**Hand-over after the customer visit: robotic lawn mower**

The customer sells garden machines to owners of family houses and wants a battery robotic lawn mower for lawns up to 800 m². Volume is 20,000 a year. Its dock, supply and pegged boundary wire already exist.

**Work**
- Runs 1.65 h on a charge at a mean of 22 W, from a 20 V lithium-ion supply.
- Travels at 0.3 m/s or more and climbs one in three (18 degrees).
- Cuts at least 160 mm wide, at 3,100 rpm.
- The owner sets the cut by hand between 25 and 55 mm, in steps of 7 mm at most.
- Goes home in rain, and notices trees and furniture before it touches them.

**Size and mass**
- The dock's bay takes 550 mm length, 400 mm width and 290 mm height.
- 9.5 kg at most, because owners carry it one-handed.

**Dock**
- The mower drives in nose first onto two level blades, 1.5 mm thick, 70 mm apart and 120 mm above the ground.
- The blades give way 8 mm up or down, as wheels sink into turf.
- They supply 21 V at up to 1.8 A.

**Surroundings and safety**
- Stands outdoors all season in sun, rain and wet clippings: IP44.
- EN 50636-2-107 applies. The blades must stop when the mower is lifted or tilted, and when someone presses a stop on top, wherever the hand lands on it.
- Owners change blades and battery with simple hand tools.

**Maker**
The maker moulds plastics and assembles garden appliances. It can't mould two materials or colours in one tool, and its line works by hand with screwdrivers and small presses.

## Design

**What the lawn and the slope ask**

I start with the climb, because it sizes the drive. I allow 8.2 kg, which is 80 N. On one in three, gravity pulls back with 25 N. Rolling drag on grass, taken as a tenth of the load, adds 8 N. So the wheels must push with 33 N.

Two driven wheels at the rear steer by their difference in speed, and two casters carry the front. One caster in the middle would be simpler, but the stand would narrow to a point at the front, which is poor across a slope. Two casters stand 192 mm apart.

The drive wheels are 206 mm over their lugs. Each needs 33 N x 0.103 m / 2 = 1.7 N m. A bought 36 mm brushless gear motor gives 2.45 N m at 35 rpm, which is 0.38 m/s, and 6 N m at peak. With the same motor a 150 mm wheel would run at 0.27 m/s, below the target. A 260 mm wheel would need 2.1 N m and leave little in reserve.

The gearbox's own bearings carry the wheel. Half the weight, 40 N, acts 31 mm outside the gearbox face and bends the 12 mm shaft with 7 MPa there. The 10 mm seat with its two flats, 18 mm from the wheel's middle, sees about 9 MPa, so ten times the load from a kerb is still no danger to the steel. The side load on the gearbox's bearings is to be agreed with its supplier. A steel hub sits on the shaft's two flats, and the nut clamps it steel on steel. A nylon hub would creep under the nut and lose its grip. The nylon wheel takes its torque from the hub's 16 mm hexagon.

**A cutter that moves up and down in a sealed housing**

The cutter sits between the axle and the casters. Three small blades swing on a 150 mm disc and cut a circle of 180 mm. A rigid bar would cut as wide, but it would hit a stone with all its inertia, while a pivoted blade folds back. Each 2.6 g blade pulls on its pivot with about 20 N at 3,100 rpm, which a shouldered M4 screw in a brass insert carries easily, with 14 MPa in its neck. The direct-drive motor gives 0.15 N m, or 49 W, with 0.25 N m at peak. A turning caster passes 19 mm from the blade tips. A 230 mm circle would strike it in this wheelbase.

For the cutting height I could raise the whole chassis on its wheels, but then the skirt's gap to the ground would change as well. A threaded spindle needs several turns and shows no clear setting. I choose a dial on top that turns a drum with a helical ramp. The ramp carries one lug of the cup that holds the motor. A turn of 315 degrees moves the cutter 40 mm, from 60 down to 20, in eight marks 5.7 mm apart. Without friction, lifting 8 N takes 8 x 0.04 / 5.5 = 0.06 N m. With greased faces I expect about 0.2 N m.

The ramp rises at about 14 degrees, and I don't trust greased faces to hold that while the cutter shakes. A sprung ball presses with about 5 N into dimples at 48 mm radius and holds about 0.17 N m. A helical skirt above the lug pushes the cutter down, so it can't hang up on dirt. A key in the tub stops the cup from turning, and a rubber bellows closes the gap between them.

**Keeping water out and taking bumps**

A black tub of glass-filled nylon and an orange ASA cover form the sealed housing. Sixteen screws press a tongue into a silicone gasket and squeeze it from 3.4 to 2.6 mm. Round this sits a grey ASA shell, and in front an orange nose. Since two colours can't share a tool, each colour is its own piece and the seams follow the changes of colour. The tyres are separate too, stretched over the rims.

A floating shell would feel every touch, but it needs springs, sensors and a gap all round. I fix the shell. Two sealed 40 kHz heads on the cover look ahead, and the current of the wheel motors reports a collision. The price is a harder push: 2 x 6 / 0.103 = 117 N at most, if the tyres grip. Ribs take it from the nose straight into the tub's front wall.

At the back the shell forms the carrying grip. Five ribs stiffen it, and three of them hook into the tub.

**Docking and stopping**

Two funnels in the nose narrow to slots of 50 x 24 mm. Behind them, ribs lead a low blade up to mid-height, and a bronze leaf presses on it there with an estimated 7 N.

The stop bar is 112 mm wide and moves 2.4 mm on two springs, against 12 N at first and 16 N at the end. Two switches in series trip after about 1.2 mm. They clear a latch, which disables all three motor drivers and shorts the cutter's windings. The same latch answers lift and tilt. When the nose is lifted, each caster drops 4 mm and takes a magnet away from a sensor. Its spring pushes with only 1 N, because on a 20 degree climb I estimate that just 2.5 N holds each caster up. Lifted at the rear, by the grip or the shell's edge, the mower keeps its casters loaded, and the tilt limit must allow the 18 degree slope, so the blades run on at first. The rear needs its own lift sensor at the drive wheels, which must be able to drop a little without opening the tub's seal.

**Making, wiring and assembly**

At 20,000 a year the housings, wheels and height parts are injection moulded, with 3.5 mm walls on the large pieces and about one degree of draft. Blades and contacts are stamped. Motors, battery pack, bearings, lip seals and switches are bought.

The main board lies flat between the drive wheels, with its motor plugs along the front edge. The cutter's cables have a slack loop for the 40 mm of lift. A narrow board at the front carries the lift sensors and two coils that follow the boundary wire. At the boards every lead ends in a keyed plug, and the charge and switch leads use different series, so they can't be swapped.

Drives, casters, height unit and cutter go into the tub first, then contacts, boards, gasket and cover. Knob, shell and nose follow, then wheels, battery and hatch. The wheels must come off before the shell lifts, because the arches close in under them. I accept that, since blades and battery are reached from below.

**Check against the brief**

- 800 m²: to be tested. One charge sweeps 0.18 x 0.38 x 5,940 s = about 406 m². Three charges a day sweep 1.5 times the lawn, and a random path then leaves about a fifth for the next day.
- 1.65 h at 22 W: met on paper. That takes 36 Wh, and five cells hold 18 V x 2.5 Ah = 45 Wh.
- Speed: met on a level lawn at 18 V, 0.38 m/s against 0.3 m/s. With the pack down to 15 V it is about 0.31 m/s, or 0.29 m/s with the lugs sunk in, and the full climb slows the motors further. A faster gear ratio is to be worked out for this.
- Climb: met on torque. Grip on wet grass, which needs a friction of nearly 0.5, is to be tested, as is the small load on the casters. Tyres that slip would need coarser lugs.
- Cut: width and height met, 180 mm wide (160 asked), 20 to 60 mm high (25 to 55) in 5.7 mm steps (7 at most). Speed met on paper, to be tested under load: the motor is wound for 3,100 rpm at 15 V, which is a low pack. A winding for 18 V would leave about 3,100 x 15 / 18 = 2,580 rpm there. The price is about a fifth more current, for which the driver is sized. It also holds the motor at 3,100 rpm on a full pack, where 21 V would drive it to 3,100 x 21 / 15 = 4,340 rpm.
- Size: met, 485 x 362 x 257 mm over nose, wheel caps and knob, against 550 x 400 x 290 mm.
- Mass: met, 8.2 kg against 9.5 kg.
- Rain and obstacles: two electrodes and the two heads are there; their response is to be tested. The heads look 18 degrees upward; if they miss low furniture, they must sit flatter.
- Dock: pitch and height met; catching a blade 8 mm high or low is to be tested. Charging takes the 21 V and 1.8 A, but its diode keeps the pack from filling fully, so the run time left is to be worked out.
- IP44: to be tested.
- Sun and clippings: ASA and EPDM weather well; heat in the housing and packed clippings are to be tested.
- EN 50636-2-107: missed when the mower is lifted at the rear, as the blades run on at first. The rest is to be tested, including stopping time, the push of 117 N and a hand on any edge of the stop bar. At the lowest cut the blades run 13 mm below the shell's hem, and at the sides only 87 mm of distance would guard them. So a comb of eight teeth on each side, moulded with the shell, reaches down to 16 mm above the ground, 4 mm below the blades. Its gaps of 11 mm are far narrower than a foot, but the one beside the drive wheel widens to about 40 mm at the tips. I watch the test with a foot most; if it gets in, the last tooth must lean toward the wheel. The comb costs ground clearance, and only 8 mm is left where the wheels sink 8 mm into turf, so humps, lawn edges and a kick against the teeth are to be tested too. If the teeth catch, the lowest cut can rise to 25 mm and the comb with it. The rear lift sensor is still to be worked out, together with drive wheels that can drop. The model below doesn't yet have it, and this holds up its release.
- Hand tools: met, with a 3 mm hex key for the blades and a screwdriver for the hatch's six screws.
- Maker's limits: met, one material and colour per tool, with screws, snaps, adhesive and light presses, one of them heated for the blade inserts. The circuit boards are to come in ready soldered.

One weak spot remains in the dial. If its grease is washed out, I estimate that raising the cutter takes about 1 N m, which is stiff but possible by hand. A dry one is to be tried; if it jams, the cup needs a longer guide.

design.py (build123d, millimetres) builds the pieces and their assembly, and ends with product, the parts list, where each made piece names the folder of its shop programs. Its other words: bodies: what moves as one, the first standing still; joins: how the copies of a body hold; joints: a tree, each at 0 in the pose drawn; holds_by: the pair that keeps a setting, or hand, or load; lifted: off the floor for this move; stops: copies that meet at the end of a range; followers: pushed along until they touch; rolls: how it runs on the floor; springs: their two ends; cables: drawn only; order: each copy with the way it comes from, and how far; show: about six seconds of the product at work; along: threaded on before the wire is fixed; yearly: how many are made in a year; spec: the ratings, loads, sizes and flows of such a product; drives: what moves each axis. Part 1 of 4:

FILE: design.py
"""Robotic lawn mower for 800 m2: two driven wheels, two casters, a three-blade disc under a height dial.

x points forward, y to the left, z up; the origin lies on the ground under the middle of the rear axle.
The housing pieces are drawn where they stand; the others round their own axis.
"""
import functools
import math

from build123d import *


WALL = 3.5  # shell and nose
HOUSING_WALL = 3.5  # tub and top cover
DRAFT, PIN_DRAFT = 1.0, 0.55  # of walls; of core pins and guides
SEAM = 0.8  # gap between shell and top cover
CORNER_R, THIN_CORNER_R, ROOT_R = 1.8, 1.2, 0.8  # inside corners of the mouldings: between walls, between walls where it is tighter, and at the roots of ribs and bosses

# Axes
AXLE_Z = 103
DIAL_X = 141  # dial, lift and cutter share one axis
CASTER_X, CASTER_Y, TRAIL, CASTER_R = 278, 96, 20, 37.5
LIFT = 40  # cut from 60 down to 20
DIAL_ZERO, DIAL_STEP, DIAL_MARKS = 12, 45, 8  # the cutter falls by the same step from each mark to the next
DIAL_TURN = DIAL_STEP * (DIAL_MARKS - 1)

# Shell: its creases from the front centre round the left side to the rear centre
HEM_Z = 33
HEM = [(x, y, HEM_Z) for x, y in [(369, 0), (365, 56), (354, 101), (338, 133), (309, 157), (270, 168), (222, 173), (187, 175), (162, 176), (141, 177), (122, 178),
                                  (100, 178), (70, 178), (35, 178), (0, 178), (-35, 177), (-70, 175), (-104, 165), (-120, 120), (-122, 58), (-123, 0)]]
LEDGE = [(365, 0, 90), (361, 55.5, 90), (349.5, 99.5, 90), (332.5, 130, 91), (305, 151, 93), (269, 161, 96), (221, 167, 101), (186, 169, 105), (162, 170, 108), (140, 170, 116), (119, 170, 131),
         (99, 169.5, 160), (70, 169, 193), (35, 168.5, 210.5), (0, 168, 214.5), (-35, 166, 210), (-68, 161, 193), (-97, 148, 165), (-110, 112, 146), (-112, 57, 140), (-113, 0, 140)]
LEDGE_ROOT = [(364.5, 0, 97), (360.5, 55.5, 97), (349, 99, 96), (332, 129.5, 96), (304, 149.5, 97), (269, 156, 100), (221, 161, 105), (186, 162, 110), (163, 158, 115), (144, 147, 123), (124, 141, 136),
              (101, 139, 164), (72, 137, 196), (36, 135.5, 212.5), (0, 134.5, 216.5), (-35, 133, 212), (-66, 131, 196), (-92, 125, 171), (-106, 103, 158), (-110, 56, 155), (-111, 0, 155)]
BAND_FOOT = [(361, 0, 146), (357, 55, 146), (345, 98, 147), (327, 127, 151), (300, 145, 157), (268, 151, 165), (220, 156, 177), (185, 157, 185), (162, 153, 191), (143, 143, 197), (124, 138, 202),
             (100, 136, 207), (70, 135, 213), (35, 134, 218), (0, 133, 220), (-35, 131, 220), (-64, 128, 220), (-88, 120, 220), (-100, 99, 220), (-104, 55, 220), (-105, 0, 220)]
BAND_TOP = [(339, 0, 171), (335, 45, 171), (325, 80, 172), (310, 104, 176), (286, 119, 184), (258, 127, 192), (215, 135, 201), (184, 139, 206), (162, 137, 210), (143, 130, 213), (124, 126, 216),
            (100, 124, 219), (70, 123, 222), (35, 122, 225), (0, 121, 226.5), (-33, 120, 227), (-62, 118, 227), (-82, 110, 228), (-93, 89, 230), (-96, 50, 232), (-97, 0, 233)]
OPENING = [(316, 0), (315, 23), (312, 42), (303, 56), (284, 66), (256, 74), (214, 87), (186, 104), (163, 115), (143, 118), (124, 118),
           (100, 118), (70, 118), (35, 117), (0, 116), (-33, 115), (-60, 113), (-78, 105), (-87, 86), (-89, 50), (-90, 0)]
INNER_CREASES, OUTER_CREASES, CREASE_BLEND = (1, 3, 4), (2,), 1.2  # counted from the hem, these are hollow on that side of the wall, and rounded so far each way
STRETCHES = [(0, 5), (5, 12), (12, 16), (16, 20)]  # front, flank, wheel arch and tail, by the points of the creases
PANELS = [*STRETCHES[:-1], (16, 18), (18, 20)]  # of the shell, whose tail is a corner and a rear wall
ARCH = [(81, 20), (103, 56), (110, 88), (108, 122), (98, 151), (68, 188), (35, 205), (0, 209.5), (-35, 205), (-65, 189), (-88, 167), (-104, 152), (-130, 145)]
TAIL_Y, TAIL_Z, TAIL_CORNER_Z = 60, 118, 148  # the rear wall hangs lower in the middle, as a grip
NOTCH_Y, NOTCH_Z = 84, 225  # the rear rim is lower between its corners
LOUVRES = [(156, 112), (143, 112), (130, 100)]  # height, width
LOUVRE_H = 7
GRIP_RIBS, GRIP_RIB_T = (-58, -29, 0, 29, 58), 2.6  # behind the louvres, they carry the grip
GRIP_RIB = [(-114.6, TAIL_Z + 0.5), (-103, 126), (-96.4, 140), (-95.6, 164), (-91, 223)]  # their front edge, x and z
TIE_X, TIE_YS, TIE_FOOT, TIE_HEAD = -97, GRIP_RIBS[1:4], 150, (2.4, 7.4)  # the middle three have a T-head, which drops into a lug of the tub
POCKETS = [((119, 160, 150, 132), 83, (164.5, 165)), ((183, 219, 210, 191), 83, (165, 163)), ((239, 271, 263, 246), 82, (162, 158))]  # corners along x, foot, floor's y at each end
POCKET_TOP = 104
COMB_SPAN, COMB_TEETH, COMB_PITCH, COMB_TOOTH, COMB_Z = (5, 11), 8, 23, (12, 2.8), 16  # teeth under the hem beside the cutter: points of the hem, number, pitch, width and thickness, and tips, which are lower than the lowest blades

SHELL_POSTS = [(-38, 131, 184), (168, 131, 180), (243, 131, 166)]  # where the shell stands on the tub

# Nose
NOSE_TOP_Z, NOSE_TOP_Y, NOSE_FOOT_Y = 142, 73, 133
NOSE_PROUD, NOSE_FOOT_Z, TOOTH_Z = 1.2, 37.5, 31.5
FLUTES, FLUTE_PITCH, FLUTE_TOP, FLUTE_DEEP = 8, 26, 72, 7
FLUTE_TOOTH, END_TOOTH = (6.6, 5.5), (8.4, 7.2)  # width at the root and at the tip
SLOT_X, MOUTH_X, SLOT_R = 347, 368, 4
SLOT = [(12, 108), (58, 108), (62, 115), (55, 132), (12, 132)]  # throat of a charging funnel, y and z
FUNNEL = [(3, 97), (74, 97), (86, 110), (72, 139), (3, 138)]  # its mouth
NOSE_SCREWS = [(304, 39), (304, -39)]
SHELF_BACK, SHELF_Y, NOSE_BUTT_Z = 276, 56, 101

# Top cover
SPLIT_Z = 160  # tub below, top cover above
SPINE = [(-110, 235), (-30, 236.5), (40, 234), (100, 229), (141, 224), (185, 216.5), (213, 211), (258, 199.5), (300, 185), (335, 171)]
CROWN_DROP, CROWN_Y = 12, 140  # the crown falls so much at this half width
PLINTH_X, PLINTH_L, PLINTH_W, PLINTH_Z, PLINTH_EDGE = -6, 132, 134, 245, 4.5
KEYPAD_X, KEYPAD_L, KEYPAD_W, KEYPAD_R = 17, 62, 112, 10
KEYS = [(10, 36), (10, 12), (10, -12), (10, -36), (25, 36), (25, -36)]
KEY_HOLE, OVERLAY_T, LABEL_T = 13, 0.18, 0.5  # the overlay flexes over the hole
LAMPS = [(39, y) for y in range(-30, 31, 12)]
STOP_X, STOP_L, STOP_W, STOP_R, STOP_TOP, STOP_TRAVEL = -39, 42, 112, 12, 253, 2.4
STOP_WELL_Z, STOP_FOOT, STOP_POST_Y, STOP_POST_Z = 239, 242, 32, 222
STOP_GUIDE_TOP, STOP_SEAL, STOP_WASHER = 247.5, (7, 11, 2), (3.2, 15, 1)  # bore, outside, length
STOP_GUIDE_D, STOP_GUIDE_FLATS = 7.86, 7.36  # close fore and aft, so that the bar can't rock; wide sideways, for the posts' pitch
POD_Y, POD_TOE, SENSOR_X, SENSOR_Z, SENSOR_TILT = 97, 217, 163, 235, 18
SENSOR_SEAT_R = 10  # the seat opens outward, so that a level slide draws out of it
POD = [(62, 223, 7, 10), (105, 240, 13, 16), (140, 248, 15.5, 18), (188, 254.5, 16.5, 19)]  # x, top, half width of the back and of the foot
POD_SEAM, POD_SEAM_W, POD_SEAM_DEEP = [(68, 125), (68, 75), (190, 75), (190, 110)], 0.6, 0.4  # the line round each pod
SEAT_Z, SEAT_R, SEAT_CORNER_R, TURRET_Z, TURRET_R = 221, 69, 0.6, 228, 55
DRAIN_WAY, DRAIN_W, DRAIN_DEEP, COLLAR_PAD_Z = 80, 9, 1.5, 223.5  # rain leaves under the collar, whose screws stand on pads above it
DISH = [(299, 0), (298, 22), (294, 39), (282, 48), (257, 53), (222, 58), (186, 63), (160, 56), (150, 0)]  # rim of the dished front
DISH_DEEP = 4
RAIN_X, RAIN_Y, RAIN_Z = 306, 3.5, 184

# Dial
COLLAR_TOP, COLLAR_R, COLLAR_BORE, COLLAR_SCREW_R = 243, 66, 54.5, 60.5
KNOB_R, KNOB_TOP, KNOB_PLATE_R, KNOB_PLATE_Z, KNOB_LABEL_R = 44, 257, 54, 240, 23
DETENT_R, BALL_D, DIMPLE, DETENT_FLOOR = 48, 5, 0.5, 228.5
SPINDLE_D, SPINDLE_FLATS, SPINDLE_TOP, GLAND_TOP = 11, 8, 246, 232

# Drive wheel, along its own z from the inner face
WHEEL_Y, WHEEL_W = 142, 36
TREAD_R, RIM_R, CAP_R = 94.5, 88, 82.5
LUGS, SPOKES = 24, 5
WEB_Z, HUB_TOP = 14.5, 18
HUB_HEX, HUB_FLANGE_D, HUB_FLANGE_T, WHEEL_WASHER = 16, 22, 2, (8.4, 24, 2)  # the steel hub
HOOK, HOOK_LAND_Z = 0.8, WEB_Z - 1.3  # the cap's barbs
BEAD_Z, BEAD_H, BEAD_W, TYRE_STRETCH = 16, 1, 1.6, 1  # a bead round the rim holds the stretched tyre
WHEEL_POSE = {1: 54, -1: 50}

# Tub
RIM_X, RIM_L, RIM_W, RIM_CORNER, RIM_HALF = 113, 406, 236, 30, 4.5  # centre line of the gasket, half width of the rim
GROOVE_W, GROOVE_DEEP = 3.4, 4.2
FLOOR_Z, SUMP_Z, SUMP_FRONT = 92, 55, 38
COVER_SCREWS = [(x, 127.5) for x in (-62, 36, 100, 206, 286)] + [(-99.5, 45), (325.5, 22), (325.5, 63)]
CORNER_LIP_X, CORNER_LIP_Y, CORNER_LIP_H, CORNER_RIB_H = 190, 52, 17, 14  # where the cover's flange is wide, a lip and ribs keep it down on the gasket
CORNER_RIBS = [((240, 76), (240, 121)), ((266, 68), (266, 121)), ((280, 64), (298, 117)), ((288, 61), (312, 106)), ((297, 57), (319, 84))]
CHEEK_Y, CHEEK_W, CHEEK_OUT, CHEEK_FOOT, CHEEK_WALL = 75, 26, 11, 92, 2.8  # they stand out from the rear wall, each side of the room for the fingers
GATE_TAB, GATE_TAB_W = (68, 124.5), 16  # the cover is filled through this tab of its flange
BAY_X, BAY_L, BAY_W, BAY_ROOF = -28, 74, 120, 80
PACK_L, PACK_W, PACK_H, PACK_Y = 72, 98, 22, -10  # five 18650 cells side by side
HATCH_SCREWS = [(BAY_X + x, y) for x, y in [(-48, 0), (48, 0), (-24, 71), (24, 71), (-24, -71), (24, -71)]]
PACK_LEAD, SWITCH_AT, VENT_AT = (-38, 49.5), (-40, 96), (-40, -96)
PACK_CUTOUT, PACK_PITCH, PACK_SOCKET_H, PACK_PLUG_H = (7.2, 14.2), 4.2, 12.5, 11.5  # the pack plugs into the roof of its bay
PAD_Y, MOUNT_T, MOUNT_PITCH, SPIGOT_D, SPIGOT_L = 129, 4, 40, 41, 9
RING_SEAT_D, RING_SEAT_L, RING_LEAD_L, RING_LEAD_ANGLE = SPIGOT_D + 3.2, 2.7, 2, 18  # for an O-ring 41 x 2, behind a lead-in to ISO 3601-2
WELL_R, WELL_Z, GUIDE_FOOT, GUIDE_TOP, GUIDE_NOTCH = 53, 122, 109, 152, 141
TOWER_FOOT, TOWER_TOP, CASTER_DROP = 89, 116, 4
BUSH_D, BUSH_BORE, BUSH_FLANGE_D, BUSH_FLANGE_T, BUSH_POCKET = 14.4, 8.15, 17, 2, 8  # a stem turns and drops in it with room for dirt
BUSH_GATE_X = BUSH_FLANGE_D / 2 - 0.6  # a flat of the flange, so that the gate's stub clears the seat
KEEPER, KEEPER_R = (3.2, 9, 0.8), 11.6  # a washer laps over the flange of each swivel bush
HOLDER_X, HOLDER_Z, HOLDER_SCREWS = 326, 120, (112, 128)  # it stands level with the middle of the slots
CONTACT_X, CONTACT_Y, CONTACT_Z, CONTACT_T = SLOT_X - 4.4, 35, 139, 0.3  # the contacts' screws, above the slots
GROMMET_Y, GROMMET_Z = 6.5, 143

# Boards: centre and underside, size, screws
BOARD_T, BOARD_R = 1.6, 3
MAIN_AT, MAIN_SIZE, MAIN_SCREWS = (0, 0, 130), (124, 156), [(-54, 52), (44, 71), (54, 21), (-54, -52), (44, -71), (54, -21)]
FRONT_AT, FRONT_SIZE, FRONT_SCREWS = (CASTER_X + 4, 0, 129), (36, 208), [(6, 70), (6, -70), (-10, 0)]
KEY_AT, KEY_SIZE, KEY_SCREWS = (KEYPAD_X, 0, 230.1), (60, 108), [(-20, 47), (22, 47), (-20, -47), (22, -47)]  # its keys end just under the overlay
STOP_AT, STOP_SIZE, STOP_SCREWS = (STOP_X, 0, STOP_POST_Z - 14.2), (26, 104), [(0, 47), (0, -47)]
SINK_X, SINK_W, SINK_H, SINK_L, SINK_SCREW_Y, SINK_PAD_T = 30, 24, 20, 124, 21, 0.5  # heat sink under the three drivers
SINK_TAP_DEEP, SINK_DRILL_DEEP, SINK_PAD_HOLE = 9.5, 12, 4

# JST connectors: pitch, depth, height of the socket, height with its plug. The charge leads have a series of their own, so that they and the switch leads can't be swapped
SERIES = {"NV": (5, 8.5, 9.4, 16.5), "VH": (3.96, 8.5, 9.4, 16.5), "XH": (2.5, 5.8, 7, 9.8)}
POWER_SERIES = ("NV", "VH")
# Their places on each board: x, y, series, ways, turn
DRIVER_Y = {"left": 42, "cutter": 0, "right": -42}
MAIN_SOCKETS = {**{f"{name} {lead}": (54, y + along, *kind, 90) for name, y in DRIVER_Y.items() for lead, along, *kind in (("phases", -8, "VH", 4), ("hall", 9.3, "XH", 5))},
                "battery": (-32, 70, "VH", 3, 0), "switch": (-10, 70, "VH", 2, 0), "charge": (-50, 70, "NV", 2, 0),
                "front": (22, -71, "XH", 6, 0), "keypad": (-8, -71, "XH", 10, 0), "stop": (-34, -71, "XH", 3, 0)}
FRONT_SOCKETS = {"main": (-12, -40, "XH", 6, 90)}
KEY_SOCKETS = {"main": (-23, -8, "XH", 10, 90), "left head": (0, 48, "XH", 4, 0), "right head": (0, -48, "XH", 4, 0), "rain": (-23, 24, "XH", 2, 90)}  # on the underside
STOP_SOCKETS = {"main": (0, 0, "XH", 3, 90)}  # on the underside

# Height unit and cutter at the top of the lift
BLADE_Z, BLADE_L, BLADE_W, BLADE_T, BLADE_EYE, BLADE_PIVOT_R, BLADE_BEVEL = 60, 35, 18, 0.61, 9, 63.5, 20  # cuts a circle of 180
DISC_Z, DISC_R, DISC_T = 61.2, 75, 3
HUB_D, HUB_H, HUB_PCD, HUB_SPIGOT_D, HUB_SPIGOT_H, HUB_EDGE = 34, 10, 24, 14, 2.5, 0.5
HUB_LEAD_IN, HUB_WASHER = 0.3, (4.3, 12, 1)
INSERT_HOLE, INSERT_L = 5.6, 8.1  # for heat-set inserts M4, 6.3 over the knurl
SHIELD_Z, SHIELD_R = 78.8, 98
CUP_Z, CUP_R, CUP_TOP, CUP_FLOOR = 83, 28, 211, 3.5
MOTOR_PCD, CUTTER_SHAFT_D, CUTTER_FLAT, CUTTER_SHOULDER_D = 30, 8, 3.5, 10  # the flat lies so far from the axis
LUG_Z, LUG_D, LUG_WAY, LUG_PLAY = 205.5, 9, 0, 0.35  # the lug stands over the guide's key, which takes the ramp's side thrust
KEYWAY_TOP, KEYWAY_END_WALL = GUIDE_TOP + LIFT + 3, 2.5  # the cup's groove for that key ends under the lug
DRUM_BORE_R = CUP_R + 0.4  # of the drum and of its head's skirt, which together guide the cup's top
DRUM_R, DRUM_TOP, DRUM_WALL, DRUM_SCREW_R = 40, 213, 3, 42.6
PIN_D, PIN_GRIP, PIN_TIP, PIN_HEAD_D, PIN_HEAD_H, PIN_GROOVE_D, PIN_GROOVE_W = 7.97, 44, 3, 12, 2, 6, 0.8  # for 688 bearings or the swivel bush, and a DIN 6799 clip
PIN_KNURL = (0.5, 3.3)  # under the head, where it sits in the fork
FORK_BOSS_Z, FORK_TOP, CASTER_W = 76, 85, 28
PIVOT_HEAD_D, PIVOT_HEAD_H, PIVOT_D, PIVOT_THREAD = 10, 2.5, 6, 6.5
ELECTRODE_D, ELECTRODE_L, ELECTRODE_HEAD_D, ELECTRODE_HEAD_H = 2, 12, 3.4, 1.2

# Screws for plastics: pilot and clearance holes
PILOT, CLEAR, BOSS = 3.3, 4.6, 8.6  # for 4.2
SMALL_PILOT, SMALL_CLEAR, SMALL_BOSS = 2.3, 3.3, 6.6  # for 2.9

# Switches of the stop bar, as sold: sealed, with a long stroke. Heights are above the board; they trip at 10.4 +-0.2
MICRO_L, MICRO_W, MICRO_H, MICRO_PINS = 13.3, 5.3, 8, (-5.08, 0, 5.08)
MICRO_PLUNGER_X, MICRO_PLUNGER_D, MICRO_FREE, MICRO_STROKE = -2.85, 1.7, 11.2, 2.1


def tan(degrees):
    return math.tan(math.radians(degrees))


def polar(r, degrees, x=0.0, y=0.0):
    return x + r * math.cos(math.radians(degrees)), y + r * math.sin(math.radians(degrees))


def both(points):
    """The points, and their mirror images on the right side."""
    return [(p[0], side * p[1], *p[2:]) for p in points for side in (1, -1)]


def outline(points, radius=0.0):
    """A closed wire through points in space; radius rounds all corners, or those of a {corner: radius}."""
    wire = Wire.make_polygon(points)
    if not radius:
        return wire
    face = Face(wire)
    for k, r in (radius if isinstance(radius, dict) else dict.fromkeys(range(len(points)), radius)).items():
        face = face.fillet_2d(r, [min(face.vertices(), key=lambda v: (Vector(v) - Vector(points[k])).length)])
    return face.outer_wire()


def section(points, radius=0.0):
    """Half section of a round piece, as (r, z), to be revolved about z."""
    return Face(outline([(r, 0, z) for r, z in points], radius))


def between(*wires):
    """The solid that runs straight from each outline to the next."""
    return Solid.make_loft(list(wires), ruled=True)


def rounded(x, y, length, width, r, z):
    a, b = length / 2, width / 2
    return outline([(x - a, y - b, z), (x + a, y - b, z), (x + a, y + b, z), (x - a, y + b, z)], r)


def block(x, y, length, width, r, z0, z1, draft=DRAFT):
    """A rounded block of that size at z0, which narrows by its draft toward z1."""
    less = abs(z1 - z0) * tan(draft)
    return between(rounded(x, y, length, width, r, z0), rounded(x, y, length - 2 * less, width - 2 * less, r and max(r - less, 0.3), z1))


def peg(start, way, length, d, draft=DRAFT):
    """A boss, pin or hole: d across at its start, narrowing by its draft along its way."""
    plane = Plane(start, z_dir=way)
    return Solid.make_cone(d / 2, d / 2 - length * tan(draft), length, plane) if draft else Solid.make_cylinder(d / 2, length, plane)


def rib(a, b, z0, z1, thick, draft=0.6, r=0):
    """A rib from a to b, so thick at its root z0; r rounds its ends."""
    middle, along = (Vector(a) + Vector(b)) / 2, Vector(b) - Vector(a)
    return block(0, 0, along.length, thick, r, z0, z1, draft).moved(Location(middle, (0, 0, math.degrees(math.atan2(along.Y, along.X)))))


def rim_of(solid, end):
    """The edges round its lowest (0) or highest (-1) face."""
    return solid.faces().sort_by(Axis.Z)[end].outer_wire().edges()


def walls_at(solid, edge):
    """Those of the two faces at an edge that stand upright."""
    return [face for face in solid.faces() if edge in face.edges() and abs(face.normal_at(edge @ 0.5).Z) < 0.5]


def softened(solid, end, radius):
    return solid.fillet(radius, rim_of(solid, end))


UP, DOWN, AHEAD, BACK = (0, 0, 1), (0, 0, -1), (1, 0, 0), (-1, 0, 0)


# ---------------------------------------------------------------- skin

@functools.cache
def spine():
    return Edge.make_spline([(x, 0, z) for x, z in SPINE], parameters=[x for x, _ in SPINE])


def crown_z(x, y):
    return spine().geom_adaptor().Value(x).Z() - CROWN_DROP * (y / CROWN_Y) ** 2


def crown(depth):
    """All that lies under the top cover's crown, less a depth."""
    def bow(x):
        edge, top = crown_z(x, CROWN_Y) - depth, crown_z(x, 0) - depth
        arc = Edge.make_bezier((x, -CROWN_Y, edge), (x, 0, 2 * top - edge), (x, CROWN_Y, edge))
        return Wire([arc, *Wire.make_polygon([(x, CROWN_Y, edge), (x, CROWN_Y, 120), (x, -CROWN_Y, 120), (x, -CROWN_Y, edge)], close=False).edges()])
    return Solid.make_loft([bow(x) for x in range(SPINE[0][0], SPINE[-1][0], 40)])


def stretches(half, spans):
    """A smooth line right round the mower through a crease's points, stretch by stretch."""
    steps = [0.0]
    for a, b, c, d in zip(BAND_TOP, BAND_TOP[1:], LEDGE, LEDGE[1:]):
        steps.append(steps[-1] + (math.dist(a, b) + math.dist(c, d)) / 2)
    pace = [math.dist(half[i], half[j]) / (steps[j] - steps[i]) for i, j in ((0, 1), (-2, -1))]
    edges = []
    for side in (1, -1):
        points = [Vector(x, side * y, z) for x, y, z in half]
        line = Edge.make_spline(points, [(0, side * pace[0], 0), (0, -side * pace[1], 0)], parameters=steps, scale=False).geom_adaptor()
        edges += [Edge.make_spline(points[a:b + 1], [Vector(line.DN(steps[k], 1)) for k in (a, b)], parameters=steps[a:b + 1], scale=False) for a, b in spans]
    return edges


def ring(half):
    return Wire(stretches(half, STRETCHES))


def banded(lines, bends=()):
    """The solid that runs straight from each crease to the next; bends, as {band: line}, are lines that a band curves through."""
    faces = [Face(Wire(stretches(line, PANELS))) for line in (lines[0], lines[-1])]
    for k, (low, high) in enumerate(zip(lines, lines[1:])):
        rails = [stretches(line, [(0, len(low) - 1)]) for line in (low, bends[k], high)] if k in bends else [stretches(line, PANELS) for line in (low, high)]
        for edges in zip(*rails):
            faces += Shell.make_loft([Wire([edge]) for edge in edges], ruled=k not in bends).faces()
    return Solid(Shell(faces))


def heading(half, k):
    if k in (0, len(half) - 1):
        return Vector(0, 1 if k == 0 else -1, 0)
    a, p, b = (Vector(half[i]) for i in (k - 1, k, k + 1))
    return ((p - a).normalized() * (b - p).length + (b - p).normalized() * (p - a).length).normalized()


def opening(less, z=None):
    """The shell's top opening, drawn in by less: on the crown, or level at z."""
    points = [Vector(p) - heading(OPENING, k).cross(Vector(UP)) * less for k, p in enumerate(OPENING)]
    return [(p.X, p.Y, z or crown_z(*at) - 0.4) for p, at in zip(points, OPENING)]


@functools.cache
def creases(depth):
    """The shell's creases at a depth under its outside, mitred at each."""
    lines = [HEM, LEDGE, LEDGE_ROOT, BAND_FOOT, BAND_TOP, opening(0)]
    moved = []
    for j, line in enumerate(lines):
        row = []
        for k, p in enumerate(line):
            rises = [Vector(lines[i + 1][k]) - Vector(lines[i][k]) for i in (max(j - 1, 0), min(j, len(lines) - 2))]
            m, n = (heading(line, k).cross(rise).normalized() for rise in rises)
            shift = Vector(UP) / n.Z if j == len(lines) - 1 else (m + n) / (1 + m.dot(n))
            row.append(tuple(Vector(p) - shift * depth))
        moved.append(row)
    return moved


@functools.cache
def skin(depth, lap=0.0, below=8.0):
    """The solid within the shell's outside, or a depth under it. It runs on below the hem, and up through the opening, lapping in over its edge."""
    hem, ledge, root, foot, top, edge = creases(depth)
    hem = [tuple(Vector(a) + (Vector(a) - Vector(b)) * (a[2] - HEM_Z + below) / (b[2] - a[2])) for a, b in zip(hem, ledge)]
    edge = [(*p[:2], e[2]) for p, e in zip(opening(lap), edge)]
    lines = [hem, ledge, root, foot, top, edge, opening(lap + 6, 290 + depth)]
    rounded_lines, bends = [], {}
    for k, line in enumerate(lines):
        if k in (INNER_CREASES if depth else OUTER_CREASES):
            low, high = ([Vector(p) + (Vector(q) - Vector(p)).normalized() * CREASE_BLEND for p, q in zip(line, other)] for other in (lines[k - 1], lines[k + 1]))
            bends[len(rounded_lines)] = [(a + b) / 4 + Vector(p) / 2 for a, p, b in zip(low, line, high)]
            rounded_lines += [low, high]
        else:
            rounded_lines.append(line)
    return banded(rounded_lines, bends)


def pocket(xs, foot, floor, side, grow=0.0):
    """A recess in the skirt, open to the ledge above it; grown, the bulge behind it."""
    def rim(out, spread):
        rear, front, foot_front, foot_rear = xs
        rise = 1.9 if rear < 130 else 1.25
        corners = [(foot_rear - spread, foot - spread), (foot_front + spread, foot - spread),
                   (foot_front + (front - foot_front) * rise + spread, foot + (POCKET_TOP - foot) * rise + 8), (foot_rear - 13 - spread, foot + (POCKET_TOP - foot) * rise + 8)]
        if corners[-1][0] < LEDGE[9][0]:  # the last recess runs up into the wheel arch
            corners.insert(3, (corners[-1][0] - 1.5, LEDGE[11][2] + 8))
        y = lambda x, z: floor[0] + (floor[1] - floor[0]) * (x - rear) / (front - rear) - (z - POCKET_TOP) * tan(1.5) + out
        return outline([(x, side * y(x, z), z) for x, z in corners], {0: 3 + spread, 1: 3 + spread})
    recess = between(rim(-grow, grow), rim(14 - grow, 7 + grow))
    return recess if grow else recess.fillet(THIN_CORNER_R, min(recess.faces(), key=lambda face: side * face.center().Y).edges())


def arch(side):
    """The room of a drive wheel."""
    line = [(x, side * 80, z) for x, z in ARCH]
    rim = Wire([Edge.make_spline(line), *Wire.make_polygon([line[-1], (ARCH[-1][0], side * 80, ARCH[0][1]), line[0]], close=False).edges()])
    return Solid.extrude(Face(rim), (0, side * 170, 0))


def nose_outline(x, grow, top=NOSE_TOP_Z, foot=15):
    flare = (NOSE_FOOT_Y - NOSE_TOP_Y) / (NOSE_TOP_Z - HEM_Z)
    half = lambda z: NOSE_TOP_Y + (NOSE_TOP_Z - z) * flare + grow * math.hypot(1, flare)
    return outline([(x, -half(foot), foot), (x, half(foot), foot), (x, half(top + grow), top + grow), (x, -half(top + grow), top + grow)], {2: 10, 3: 10})


def shell_body(depth, lap, below=8.0):
    """The shell as one solid, with its recesses and its lowered rear rim, at a depth under its outside."""
    with BuildPart() as body:
        add(skin(depth, lap, below))
        add([pocket(*row, side, depth) for row in POCKETS for side in (1, -1)], mode=Mode.SUBTRACT)
        if depth:
            fillet(body.edges(Select.NEW), THIN_CORNER_R)
        add(block(-110, 0, 66, 2 * (NOTCH_Y + depth + 2), 0, NOTCH_Z + 23, NOTCH_Z - depth, 5), mode=Mode.SUBTRACT)
    return body.part


def grip_ribs():
    """They stand inside the rear wall, and thin toward its lower edge."""
    foot, top = GRIP_RIB[0][1], GRIP_RIB[-1][1]
    side = Solid.extrude(Face(outline([(x, -80, z) for x, z in [*GRIP_RIB, (-125, top), (-125, foot)]])), (0, 160, 0)) & skin(WALL - 1, 1)
    ribs = [side & block(-105, y, 44, GRIP_RIB_T + (top - foot) * tan(PIN_DRAFT), 0, top + 1, foot - 1, PIN_DRAFT) for y in GRIP_RIBS]
    def tee(y, grow, z, r):
        """Section of a head, whose neck runs out into its rib: roundest at the foot, where it bears."""
        thick, wide, neck = TIE_HEAD[0] / 2 + grow, TIE_HEAD[1] / 2 + grow, (GRIP_RIB_T + (2 * z - top - foot - 2) * tan(PIN_DRAFT)) / 2 - 0.05
        half = [(thick, wide), (-thick, wide), (-thick, neck), (-thick - 2, neck)]
        return outline([(TIE_X + x, y + w, z) for x, w in half] + [(TIE_X + x, y - w, z) for x, w in half[::-1]], dict.fromkeys((2, 5), r))
    heads = [between(*(tee(y, *row) for row in ((-0.6, TIE_FOOT, ROOT_R), (0, TIE_FOOT + 2, ROOT_R), ((top - TIE_FOOT) * tan(PIN_DRAFT), top, ROOT_R / 2)))) for y in TIE_YS]
    return ribs + heads


def comb():
    """Teeth that run down from within the shell's wall and keep feet from the blades; the rearmost stands next to the wheel arch."""
    hem, half, ends = stretches(HEM, [COMB_SPAN])[0], COMB_TOOTH[0] / 2, []
    for k in range(COMB_TEETH):
        place = 1 - k * COMB_PITCH / hem.length
        along = hem % place
        root = (hem @ place) - along.cross(Vector(UP)) * (WALL / 2)
        ends.append([(p.X, p.Y) for p in (root - along * half, root + along * half)])
    return [rib(a, b, HEM_Z + 1.5, COMB_Z, COMB_TOOTH[1], r=ROOT_R) for a, b in zip(both([a for a, _ in ends]), both([b for _, b in ends]))]


@functools.cache
def make_shell():
    with BuildPart() as shell:
        add(shell_body(0, 2.5, 0))
        add(shell_body(WALL, 1.5), mode=Mode.SUBTRACT)
        add(between(ring(opening(-0.5, 165)), ring(opening(1.1, 310))), mode=Mode.SUBTRACT)
        add([arch(1), arch(-1)], mode=Mode.SUBTRACT)
        with BuildSketch(Plane.YZ.offset(-80)):  # lower edge of the rear wall
            Polygon((-100, 10), (100, 10), (100, TAIL_CORNER_Z), (TAIL_Y + 16, TAIL_CORNER_Z), (TAIL_Y, TAIL_Z), (-TAIL_Y, TAIL_Z), (-TAIL_Y - 16, TAIL_CORNER_Z), (-100, TAIL_CORNER_Z), align=None)
        extrude(amount=-60, mode=Mode.SUBTRACT)
        with BuildSketch(Plane.YZ.offset(-130)):  # louvres
            for z, width in LOUVRES:
                with Locations((0, z)):
                    RectangleRounded(width, LOUVRE_H + 1, 2.5)
        extrude(amount=30, taper=1.5, mode=Mode.SUBTRACT)
        add(between(nose_outline(300, 0), nose_outline(380, 0)), mode=Mode.SUBTRACT)
        add([peg((x, y, z + 50), DOWN, 50, BOSS + 0.6, 0.6) & skin(WALL / 2, 1) for x, y, z in both(SHELL_POSTS)])  # screw bosses
        fillet(shell.edges(Select.NEW), ROOT_R)
        add([peg((x, y, z), UP, 40, PILOT, PIN_DRAFT) & skin(WALL, 1.5) for x, y, z in both(SHELL_POSTS)], mode=Mode.SUBTRACT)
        add(grip_ribs())
        fillet(shell.edges(Select.NEW).filter_by(lambda edge: edge.bounding_box().size.Z > 50 and edge.center().X < TIE_X - TIE_HEAD[0]), ROOT_R)
        add(comb())
    return shell.part


def prow(depth):
    """All that lies behind the front wall, from a depth under it."""
    def rim(z):
        half = []
        for k, (a, b) in enumerate(zip(HEM[:7], BAND_FOOT)):
            p = Vector(a) + (Vector(b) - Vector(a)) * (z - a[2]) / (b[2] - a[2])
            half.append(p - heading(HEM, k).cross(Vector(UP)) * depth)
        line = [Vector(p.X, -p.Y, z) for p in half[:0:-1]] + half
        return Wire([Edge.make_spline(line), Edge.make_line(line[-1], line[0])])
    return between(rim(-2), rim(175))


def front_x(y, z):
    """Where the nose's face stands."""
    x = [a[0] + (b[0] - a[0]) * (z - a[2]) / (b[2] - a[2]) for a, b in zip(HEM[:3], BAND_FOOT)]
    return x[0] + NOSE_PROUD - (x[0] - x[2]) * (abs(y) / HEM[2][1]) ** 2.2


FLUTE_YS = [(k - (FLUTES - 1) / 2) * FLUTE_PITCH for k in range(FLUTES)]


def flute(y, grow=0.0):
    """A groove between two teeth of the nose, which deepens and narrows toward its foot."""
    def rim(z, deep, floor):
        x, mouth = front_x(y, z), floor + 4 + grow
        return outline([(x - deep - grow, y - floor - grow, z), (x - deep - grow, y + floor + grow, z), (x + 6, y + mouth, z + 0.1 * (deep + grow + 6)), (x + 6, y - mouth, z + 0.1 * (deep + grow + 6))])
    return between(rim(1, FLUTE_DEEP + 5, 0.2), rim(FLUTE_TOP + grow, 4, 6.6))


def funnel(side, grow=0.0):
    """What leads a blade of the dock into its slot."""
    def rim(points, x):
        wire = outline([(x, side * y, z) for y, z in points], SLOT_R)
        return wire.offset_2d(grow) if grow else wire
    return between(rim(SLOT, SLOT_X - grow), rim(FUNNEL, MOUTH_X - grow))


def tub_front(z):
    """The outside of the tub's front wall."""
    return RIM_X + RIM_L / 2 - 1 - (SPLIT_Z - 7 - z) * tan(DRAFT)


def nose_room(less=0.0):
    """What the nose leaves hollow behind it."""
    with BuildPart() as room:
        add(prow(WALL - NOSE_PROUD - less))
        add(between(nose_outline(280, 1.9 + less, 174, -1), nose_outline(380, -7.1 + less, 174, -1)), mode=Mode.INTERSECT)  # this step leans 5 degrees: the mould's halves shut on it
        fillet(room.edges(Select.NEW).filter_by(lambda edge: edge.bounding_box().size.Z > 100 and edge.center().X > TUB_FRONT), THIN_CORNER_R)
        add(prow(WALL + 2.8 - less))
        add([flute(y, 2.6 - less) for y in FLUTE_YS], mode=Mode.SUBTRACT)
        fillet(room.edges(Select.NEW).filter_by(lambda edge: edge.length > FLUTE_PITCH), ROOT_R)
        add([funnel(side, 3 - less) for side in (1, -1)], mode=Mode.SUBTRACT)
    return room.part


@functools.cache
def make_nose():
    with BuildPart() as nose:
        add(prow(-NOSE_PROUD) & between(nose_outline(300, 0.1), nose_outline(380, -0.9)))
        add(prow(WALL + 0.6) & between(nose_outline(300, 7, NOSE_TOP_Z - 12), nose_outline(380, 6, NOSE_TOP_Z - 12)))  # flange behind the shell
        add(nose_room(), mode=Mode.SUBTRACT)
        add([flute(y) for y in FLUTE_YS] + [funnel(1), funnel(-1)], mode=Mode.SUBTRACT)
        with BuildSketch(Plane.YZ.offset(SLOT_X)):  # the throats run on flush from the funnels
            for side in (1, -1):
                add(Face(outline([(side * y, z, 0) for y, z in SLOT[::side]], SLOT_R)))
        extrude(amount=-7, taper=DRAFT, mode=Mode.SUBTRACT)
        edge = [(-160, 0), (-160, TOOTH_Z - 3), (-136, TOOTH_Z - 3), (-136, TOOTH_Z), (-123, TOOTH_Z), (-123, NOSE_FOOT_Z)]
        for y in [-FLUTE_YS[-1] - 20, *FLUTE_YS, FLUTE_YS[-1] + 20]:  # small teeth; those under the flutes are no wider than their floors
            root, tip = FLUTE_TOOTH if y in FLUTE_YS else END_TOOTH
            edge += [(y - root / 2, NOSE_FOOT_Z), (y - tip / 2, TOOTH_Z), (y + tip / 2, TOOTH_Z), (y + root / 2, NOSE_FOOT_Z)]
        edge += [(-y, z) for y, z in edge[5::-1]]
        add(between(*(outline([(x, y, z + rise) for y, z in edge]) for x, rise in ((300, -0.5), (380, 0.5)))), mode=Mode.SUBTRACT)
        add(block(front_x(0, NOSE_TOP_Z) - 1.7, 0, 2.2, 12, 0, NOSE_TOP_Z - 2, NOSE_TOP_Z - 0.35, 0))  # pad for the gate, in the seam
        root = front_x(0, FLOOR_Z)  # shelf under the tub's floor with its gussets, and ribs that take a bump straight to the tub's front wall
        def web(y, *ends):
            return between(*(outline([(x, y - w, z0), (x, y + w, z0), (x, y + w, z1), (x, y - w, z1)]) for x, w, z0, z1 in ends))
        shelf = web(0, (root, SHELF_Y + 1, FLOOR_Z - 3.55, FLOOR_Z + 0.5), (SHELF_BACK, SHELF_Y, FLOOR_Z - 2.75, FLOOR_Z - 0.3))
        rib_ys = [k * FLUTE_PITCH for k in range(-2, 3)]
        gussets = [web(y, (root, 1.6, FLUTE_TOP - 12, FLOOR_Z - 1), (SHELF_BACK + 2, 0.8, FLOOR_Z - 4, FLOOR_Z - 1)) for y in rib_ys]
        butts = [web(y, (root, 1.4, FLOOR_Z - 1, NOSE_BUTT_Z + 1), (tub_front(NOSE_BUTT_Z) + 0.1, 0.9, FLOOR_Z - 1, NOSE_BUTT_Z)) for y in rib_ys]
        add(shelf & prow(WALL / 2 - NOSE_PROUD))
        fillet(nose.edges(Select.NEW), THIN_CORNER_R)
        ribbed = shelf.fuse(*gussets, *butts)
        roots = ribbed.edges().filter_by_position(Axis.Z, FLOOR_Z - 4, FLOOR_Z + 1).filter_by_position(Axis.Y, -SHELF_Y, SHELF_Y).filter_by(lambda edge: edge.bounding_box().size.X > 40)
        add(ribbed.fillet(ROOT_R, roots).cut(funnel(1, 1.5), funnel(-1, 1.5)) & prow(WALL / 2 - NOSE_PROUD))
        add([peg((x, y, FLOOR_Z + 1), DOWN, 6, CLEAR, 0) for x, y in NOSE_SCREWS], mode=Mode.SUBTRACT)
    return nose.part


def sensor_plane(side, out=0.0):
    return Plane((SENSOR_X, side * POD_Y, SENSOR_Z), x_dir=(0, 1, 0), z_dir=(math.cos(math.radians(SENSOR_TILT)), 0, math.sin(math.radians(SENSOR_TILT)))).offset(out)


def pod(side, depth):
    """The hump that carries an ultrasonic head."""
    def bow(x, top, back, foot):
        top, back, foot, y = top - depth, back - depth, foot - depth, side * POD_Y
        points = [(-foot - 1, 196), (-foot * 0.5 - back * 0.5, (196 + top - back) / 2), (-back * 0.97, top - back), (-back * 0.68, top - back * 0.3), (0, top)]
        line = [(x, y + u, z) for u, z in points + [(-u, z) for u, z in points[-2::-1]]]
        return Wire([Edge.make_spline(line), Edge.make_line(line[-1], line[0])])
    face_x = lambda z: SENSOR_X + (SENSOR_Z - z) * tan(SENSOR_TILT) - depth / math.cos(math.radians(SENSOR_TILT))
    toe = POD_TOE - depth * 0.6
    front = [(face_x(270), 270), (face_x(toe), toe), (face_x(toe) + 14, toe - 10), (face_x(toe) + 14, 190), (POD[0][0] - 5, 190), (POD[0][0] - 5, 270)]  # the face runs out into the cover
    hump = Solid.make_loft([bow(*row) for row in POD]) & Solid.extrude(Face(outline([(x, side * POD_Y - 30, z) for x, z in front], {1: 10 + depth})), (0, 60, 0))
    return hump.fillet(THIN_CORNER_R, [hump.edges().sort_by_distance((face_x(POD[-1][1]), side * POD_Y, POD[-1][1]))[0]]) if depth else hump


def dish(depth):
    """The hollow in front of the dial, with its sloping banks."""
    def rim(out, up=0.0, z=None):
        half = [Vector(p) + heading(DISH, k).cross(Vector(UP)) * out for k, p in enumerate(DISH)]
        line = [(p.X, p.Y, z or crown_z(p.X, p.Y) + up - depth) for p in half]
        points, rear = line + [(x, -y, z) for x, y, z in line[-2::-1]], len(line) - 1
        steps = list(range(len(points)))
        loop = Edge.make_spline(points[:-1], periodic=True, parameters=steps).geom_adaptor()
        return Wire([Edge.make_spline(points[a:a + rear + 1], [Vector(loop.DN(k, 1)) for k in (a, a + rear)], parameters=steps[a:a + rear + 1], scale=False) for a in (0, rear)])
    return between(rim(-9, z=165), rim(-9, -DISH_DEEP - 1.5), rim(3, 2), rim(3, z=250)) - crown(depth + DISH_DEEP)


def cover_body(depth):
    """The top cover above its flange as one solid, at a depth under its outside."""
    lean, inside = 0.9, bool(depth)
    walls = lambda less: between(ring(opening(SEAM + less - lean, SPLIT_Z + 1 - 3 * inside)), ring(opening(SEAM + less + lean, 270)))
    mound = block(RAIN_X, 0, 30 - 0.6 * depth, 39 - 0.6 * depth, 14 - 0.3 * depth, RAIN_Z - 9 - depth, RAIN_Z - depth, 52)
    with BuildPart() as body:  # the corners that are hollow in the cover are rounded: those of the room, and the feet of what stands on the crown
        add(crown(depth))
        if inside:
            add(walls(depth), mode=Mode.INTERSECT)
            fillet(body.edges().filter_by(lambda edge: edge.bounding_box().min.Z > SPLIT_Z), CORNER_R)
            add(dish(depth), mode=Mode.SUBTRACT)
            add([hump & walls(depth + 0.3) for hump in (pod(1, depth), pod(-1, depth), mound)])
        else:
            add([pod(1, depth), pod(-1, depth)])
            fillet(body.edges(Select.NEW), THIN_CORNER_R)
            add(dish(depth), mode=Mode.SUBTRACT)
            add(mound)
            add(walls(depth), mode=Mode.INTERSECT)
        with BuildSketch(Plane.XZ):  # the rear edge slopes down to the shell's lowered rim
            Polygon((-100, NOTCH_Z - 6 - depth * 1.2), (-68, NOTCH_Z + 15 - depth * 1.2), (-100, NOTCH_Z + 15), align=None)
        slope = extrude(amount=NOTCH_Y - 1 + depth, both=True, mode=Mode.PRIVATE)
        if inside:
            room = walls(depth - 0.05) - slope
            add(room.fillet(CORNER_R, room.edges().filter_by_position(Axis.Z, NOTCH_Z - 2, NOTCH_Z + 2).filter_by(lambda edge: edge.length > NOTCH_Y / 2)), mode=Mode.INTERSECT)
        else:
            add(slope, mode=Mode.SUBTRACT)
        thin = 0.6 * depth  # the walls round the stop bar's well are thinner
        plinth = block(PLINTH_X, 0, PLINTH_L - 2 * thin, PLINTH_W - 2 * thin, 20 - thin, 222 - 4 * inside, PLINTH_Z - depth, 7)
        add(plinth.fillet(PLINTH_EDGE - thin, plinth.edges().group_by(Axis.Z)[-1]))
        if not inside:
            fillet(body.edges(Select.NEW), CORNER_R)
        add(block(STOP_X, 0, STOP_L + 1.6 + 2 * thin, STOP_W + 1.6 + 2 * thin, STOP_R + 0.8 + thin, PLINTH_Z + 1, STOP_WELL_Z - depth, 2), mode=Mode.SUBTRACT)
        add([block(STOP_X - STOP_L / 2 - 6, y, 16, 4.5 + 2 * thin, 0, PLINTH_Z + 1, STOP_WELL_Z - depth, 2) for y in (22, -22)], mode=Mode.SUBTRACT)  # drains of the well
        add(softened(peg((DIAL_X, 0, 241), DOWN, 241 - SEAT_Z + depth, 2 * (SEAT_R + depth) + 2.6, 3), 0, SEAT_CORNER_R + depth), mode=Mode.SUBTRACT)
        flare = [(SEAT_R + 0.4, SEAT_Z), (SEAT_R + 2.2, SEAT_Z - 12), (SEAT_R + 21, SEAT_Z - 22), (SEAT_R + 21, SEAT_Z - 28)]  # the dial's seat blends into the dish
        profile = section([(0, SEAT_Z - depth), *((r - depth * (1 if k < 1 else 0.8), z - depth * (0.8 if k == 1 else 1)) for k, (r, z) in enumerate(flare)), (0, flare[-1][1] - depth)],
                          {2: 10 + depth, **({1: CORNER_R} if inside else {})})
        add(Solid.revolve(profile, 360, Axis.Z).moved(Location((DIAL_X, 0, 0), (0, 0, 180))))
        turret = peg((DIAL_X, 0, SEAT_Z - 1 - depth), UP, TURRET_Z - SEAT_Z + 1, 2 * (TURRET_R - depth), 2)
        add(softened(turret, -1, CORNER_R) if inside else turret)
        fillet(body.edges(Select.NEW), CORNER_R + 2 if inside else THIN_CORNER_R)
    return body.part


def rim_block(grow, z0, z1, draft=DRAFT):
    return block(RIM_X, 0, RIM_L + 2 * grow, RIM_W + 2 * grow, RIM_CORNER + grow, z0, z1, draft)


def ear(x, y, width, z0, z1):
    """A lug that stands out from the rim round a screw."""
    if abs(y) > RIM_W / 2:
        reach = abs(y) + width / 2 - RIM_W / 2 - 2.2
        return block(x, math.copysign(RIM_W / 2 + 2.2 + reach / 2, y), width, reach, 3, z0, z1)
    reach = abs(x - RIM_X) + width / 2 - RIM_L / 2 - 2.2
    return block(RIM_X + math.copysign(RIM_L / 2 + 2.2 + reach / 2, x - RIM_X), y, reach, width, 3, z0, z1)


def on_board(at, points):
    return [(at[0] + x, at[1] + y) for x, y in points]


COLLAR_SCREWS = [polar(COLLAR_SCREW_R, DIAL_ZERO + way, DIAL_X) for way in (45, 170, 300)]  # uneven, so that the scale fits one way only
DETENT_AT = polar(DETENT_R, DIAL_ZERO, DIAL_X)
STOP_POSTS = both([(STOP_X, STOP_POST_Y)])


def pod_seams():
    with BuildSketch(Plane.XY.offset(SPLIT_Z + 30)) as seams:
        with BuildLine():
            FilletPolyline(*POD_SEAM, radius=6)
        trace(line_width=POD_SEAM_W)
        mirror(about=Plane.XZ)
    return [Solid.extrude(face, (0, 0, 50)) - crown(POD_SEAM_DEEP) for face in seams.sketch.faces()]


def corner_ribs():
    """From the cover's wall out over the gasket, under the shell."""
    top, ribs = SPLIT_Z + HOUSING_WALL, []
    for a, b in zip(both([a for a, _ in CORNER_RIBS]), both([b for _, b in CORNER_RIBS])):
        across = (Vector(b) - Vector(a)).normalized().cross(Vector(UP)) * 2
        slope = Face(outline([Vector(*p, z) - across for p, z in ((a, top - 1), (b, top - 1), (b, top + 2), (a, top + CORNER_RIB_H))]))
        ribs.append(rib(a, b, top - 1, top + CORNER_RIB_H, 2.4) & Solid.extrude(slope, across * 2))
    return ribs

@functools.cache
def make_top_cover():
    under = PLINTH_Z - HOUSING_WALL
    with BuildPart() as cover:
        add(cover_body(0))
        add(pod_seams(), mode=Mode.SUBTRACT)
        add([rim_block(RIM_HALF, SPLIT_Z, SPLIT_Z + HOUSING_WALL)] + [ear(x, y, 10, SPLIT_Z, SPLIT_Z + HOUSING_WALL) for x, y in both(COVER_SCREWS)]
            + [ear(*GATE_TAB, GATE_TAB_W, SPLIT_Z, SPLIT_Z + HOUSING_WALL)])
        fillet(cover.edges(Select.NEW).filter_by(lambda edge: edge.geom_type != GeomType.LINE), CORNER_R)
        add(corner_ribs())
        add(cover_body(HOUSING_WALL), mode=Mode.SUBTRACT)
        behind_seat = DIAL_X - SEAT_R - HOUSING_WALL
        fillet(cover.edges().filter_by(GeomType.BSPLINE).filter_by_position(Axis.X, behind_seat - 3, behind_seat + 1).filter_by_position(Axis.Y, -1, 1), CORNER_R)
        lip = rim_block(-5, SPLIT_Z + 1, SPLIT_Z - CORNER_LIP_H) - rim_block(-7.8, SPLIT_Z - CORNER_LIP_H, SPLIT_Z + 2)  # it also leads the cover into the tub
        lip += rim_block(-3.5, SPLIT_Z, SPLIT_Z + 1, 0) - rim_block(-9, SPLIT_Z, SPLIT_Z + 1, 0)
        lip = lip.fillet(ROOT_R, lip.edges().filter_by_position(Axis.Z, SPLIT_Z - 0.1, SPLIT_Z + 0.1).filter_by(lambda edge: walls_at(lip, edge)[0].bounding_box().min.Z < SPLIT_Z - 1))
        add([lip & block(CORNER_LIP_X + 100, side * (CORNER_LIP_Y + 50), 200, 100, 0, SPLIT_Z + 1, SPLIT_Z - CORNER_LIP_H) for side in (1, -1)])
        add(rim_block(0.9, SPLIT_Z, SPLIT_Z - 1.6) - rim_block(-0.9, SPLIT_Z - 2, SPLIT_Z + 1))  # tongue on the gasket
        add(block(KEYPAD_X, 0, KEYPAD_L + 0.4, KEYPAD_W + 0.4, KEYPAD_R, PLINTH_Z + 1, PLINTH_Z - OVERLAY_T, 0), mode=Mode.SUBTRACT)
        # gland of the dial, bosses for the boards, guides of the stop bar and tower of the detent
        add([peg((DIAL_X, 0, TURRET_Z - 2), way, length, 18.6) for way, length in ((UP, GLAND_TOP - TURRET_Z + 2), (DOWN, TURRET_Z - 2 - DRUM_TOP - DRUM_WALL - 0.5))])
        fillet(cover.edges(Select.NEW), THIN_CORNER_R)
        add([peg((x, y, under + 1), DOWN, under + 1 - KEY_AT[2] - BOARD_T, SMALL_BOSS) for x, y in on_board(KEY_AT, KEY_SCREWS)]
            + [peg((x, y, STOP_WELL_Z - 2), DOWN, STOP_WELL_Z - 2 - STOP_AT[2] - BOARD_T, SMALL_BOSS + 0.4) for x, y in on_board(STOP_AT, STOP_SCREWS)]
            + [peg((x, y, STOP_WELL_Z - 2), way, length, d) for x, y in STOP_POSTS for way, length, d in ((UP, STOP_GUIDE_TOP - STOP_WELL_Z + 2, 14.8), (DOWN, STOP_WELL_Z - 2 - STOP_POST_Z, 11.8))]
            + [block(x + way * (STOP_L / 2 - 1.8), y, 3.6, 8, 0, STOP_WELL_Z - 1, STOP_FOOT - STOP_TRAVEL) for x, y in STOP_POSTS for way in (1, -1)]  # the bar ends its travel on these, also when pressed at one end
            + [peg((*DETENT_AT, TURRET_Z - 1), UP, KNOB_PLATE_Z - TURRET_Z + 0.4, 9.4)] + [peg((x, y, SEAT_Z - 1), UP, COLLAR_PAD_Z - SEAT_Z + 1, SMALL_BOSS + 1) for x, y in COLLAR_SCREWS])
        add([peg((x, y, KEY_AT[2] + BOARD_T), UP, 10, SMALL_PILOT, PIN_DRAFT) for x, y in on_board(KEY_AT, KEY_SCREWS)]
            + [peg((x, y, STOP_AT[2] + BOARD_T), UP, 23, SMALL_PILOT, PIN_DRAFT) for x, y in on_board(STOP_AT, STOP_SCREWS)]
            + [peg((x, y, STOP_GUIDE_TOP), DOWN, STOP_GUIDE_TOP - STOP_POST_Z, STOP_GUIDE_D, 0.5) & block(x, y, STOP_GUIDE_FLATS, 10, 0, STOP_GUIDE_TOP, STOP_POST_Z, 0.5) for x, y in STOP_POSTS]
            + [peg((x, y, STOP_GUIDE_TOP), DOWN, STOP_SEAL[2], STOP_SEAL[1] - 0.1, 0) for x, y in STOP_POSTS]
            + [peg((x, y, under - 1), UP, 6, KEY_HOLE, 0) for x, y in KEYS] + [peg((x, y, under - 1), UP, 6, 3.2, 0) for x, y in LAMPS]
            + [peg((DIAL_X, 0, DRUM_TOP), UP, GLAND_TOP - DRUM_TOP, SPINDLE_D + 0.5, 0.5), peg((DIAL_X, 0, DRUM_TOP + DRUM_WALL), UP, 2, SPINDLE_D + 3.2, 45),
               peg((DIAL_X, 0, GLAND_TOP), DOWN, 2.8, SPINDLE_D + 3.2, 0)]
            + [peg((*DETENT_AT, KNOB_PLATE_Z), DOWN, KNOB_PLATE_Z - DETENT_FLOOR, BALL_D + 0.3, 0.5)]
            + [peg((x, y, COLLAR_PAD_Z), DOWN, 7, SMALL_CLEAR, 0) for x, y in COLLAR_SCREWS]
            + [peg((x, y, SPLIT_Z - 1), UP, 6, CLEAR, 0) for x, y in both(COVER_SCREWS)]
            + [peg((RAIN_X, y, RAIN_Z + 1), DOWN, 7, ELECTRODE_D + 0.1, 0) for y in (RAIN_Y, -RAIN_Y)]
            + [peg(sensor_plane(side, 0.2).origin, -sensor_plane(side).z_dir, HOUSING_WALL + 0.4, 2 * SENSOR_SEAT_R + 2 * (HOUSING_WALL + 0.2) * tan(SENSOR_TILT + 1), SENSOR_TILT + 1) for side in (1, -1)], mode=Mode.SUBTRACT)
        # drains of the dial's seat and of the detent's tower
        add([rib(polar(TURRET_R + 2, way, DIAL_X), polar(SEAT_R + 5, way, DIAL_X), SEAT_Z + 1, SEAT_Z - DRAIN_DEEP, DRAIN_W, 3) for way in (DRAIN_WAY, -DRAIN_WAY)]
            + [rib(DETENT_AT, polar(DETENT_R + 6, DIAL_ZERO, DIAL_X), KNOB_PLATE_Z, DETENT_FLOOR, 1.8)], mode=Mode.SUBTRACT)
    return cover.part


def make_keypad_overlay():
    with BuildPart() as overlay:
        with BuildSketch():
            RectangleRounded(KEYPAD_L, KEYPAD_W, KEYPAD_R)
        extrude(amount=OVERLAY_T)
    return overlay.part


def make_stop_bar():
    with BuildPart() as bar:
        add(block(0, 0, STOP_L, STOP_W, STOP_R, STOP_FOOT, PLINTH_Z + 1, 2))
        less = (PLINTH_Z + 1 - STOP_FOOT) * tan(2)
        add(block(0, 0, STOP_L - 2 * less, STOP_W - 2 * less, STOP_R - less, PLINTH_Z + 1, STOP_TOP, 15))
        fillet(bar.edges().group_by(Axis.Z)[-1], 2)
        add(softened(block(0, 0, STOP_L - 4.6, STOP_W - 4.6, STOP_R - 2.3, STOP_FOOT, STOP_TOP - 2.5, 9), -1, THIN_CORNER_R), mode=Mode.SUBTRACT)
        for y in (STOP_POST_Y, -STOP_POST_Y):  # guide posts
            add(peg((0, y, STOP_TOP - 2), DOWN, STOP_TOP - 2 - STOP_POST_Z, STOP_SEAL[0] + 0.15, 0.5))
            add(peg((0, y, STOP_POST_Z), UP, 25, SMALL_PILOT, PIN_DRAFT), mode=Mode.SUBTRACT)
    return bar.part


def make_collar():
    with BuildPart() as collar:
        revolve(section([(SEAT_R - 0.5, SEAT_Z), (SEAT_R - 0.52, SEAT_Z + 1.2), (COLLAR_R + 0.5, COLLAR_TOP), (COLLAR_BORE, COLLAR_TOP), (COLLAR_BORE - 0.1, COLLAR_TOP - 5), (COLLAR_BORE + 1.8, COLLAR_TOP - 5),
                         (COLLAR_BORE + 2, COLLAR_TOP - 2.6), (COLLAR_R - 1.9, COLLAR_TOP - 2.6), (SEAT_R - 3.1, SEAT_Z)], {2: 1.5, 6: ROOT_R, 7: THIN_CORNER_R}), Axis.Z)  # the gate is cut flush on the land at its foot
        for x, y in COLLAR_SCREWS:
            add(peg((x - DIAL_X, y, COLLAR_TOP - 2), DOWN, COLLAR_TOP - 2 - COLLAR_PAD_Z, SMALL_BOSS - 0.4, 0.6))
            add(peg((x - DIAL_X, y, COLLAR_PAD_Z), UP, 15.5, SMALL_PILOT, PIN_DRAFT), mode=Mode.SUBTRACT)
        with BuildSketch(Plane.XY.offset(COLLAR_TOP)):  # scale
            with PolarLocations(COLLAR_SCREW_R - 0.5, DIAL_MARKS, DIAL_ZERO):
                Rectangle(7, 1.4)
        extrude(amount=-0.4, mode=Mode.SUBTRACT)
    return collar.part


def knob_outline(less, z):
    """Four lobes with a finger scallop between each two."""
    with BuildSketch(Plane.XY.offset(z)) as lobes:
        Circle(KNOB_R + 0.5 - less)
        with PolarLocations(KNOB_R + 9, 4):
            Circle(22.5 + less, mode=Mode.SUBTRACT)
        fillet(lobes.vertices().filter_by(lambda v: abs(v.X) > 1 and abs(v.Y) > 1), 5 - less)
    return lobes.sketch


def knob_dome(top):
    """Half section of the knob's crown: flat under the label, and falling toward the lobes."""
    flat, edge = (KNOB_LABEL_R + 1, 0, top), (KNOB_R + 2, 0, top - 4)
    sides = Wire.make_polygon([edge, (KNOB_R + 2, 0, KNOB_PLATE_Z), (0, 0, KNOB_PLATE_Z), (0, 0, top), flat], close=False)
    return Face(Wire([Edge.make_three_point_arc(flat, (35, 0, top - 1), edge), *sides.edges()]))
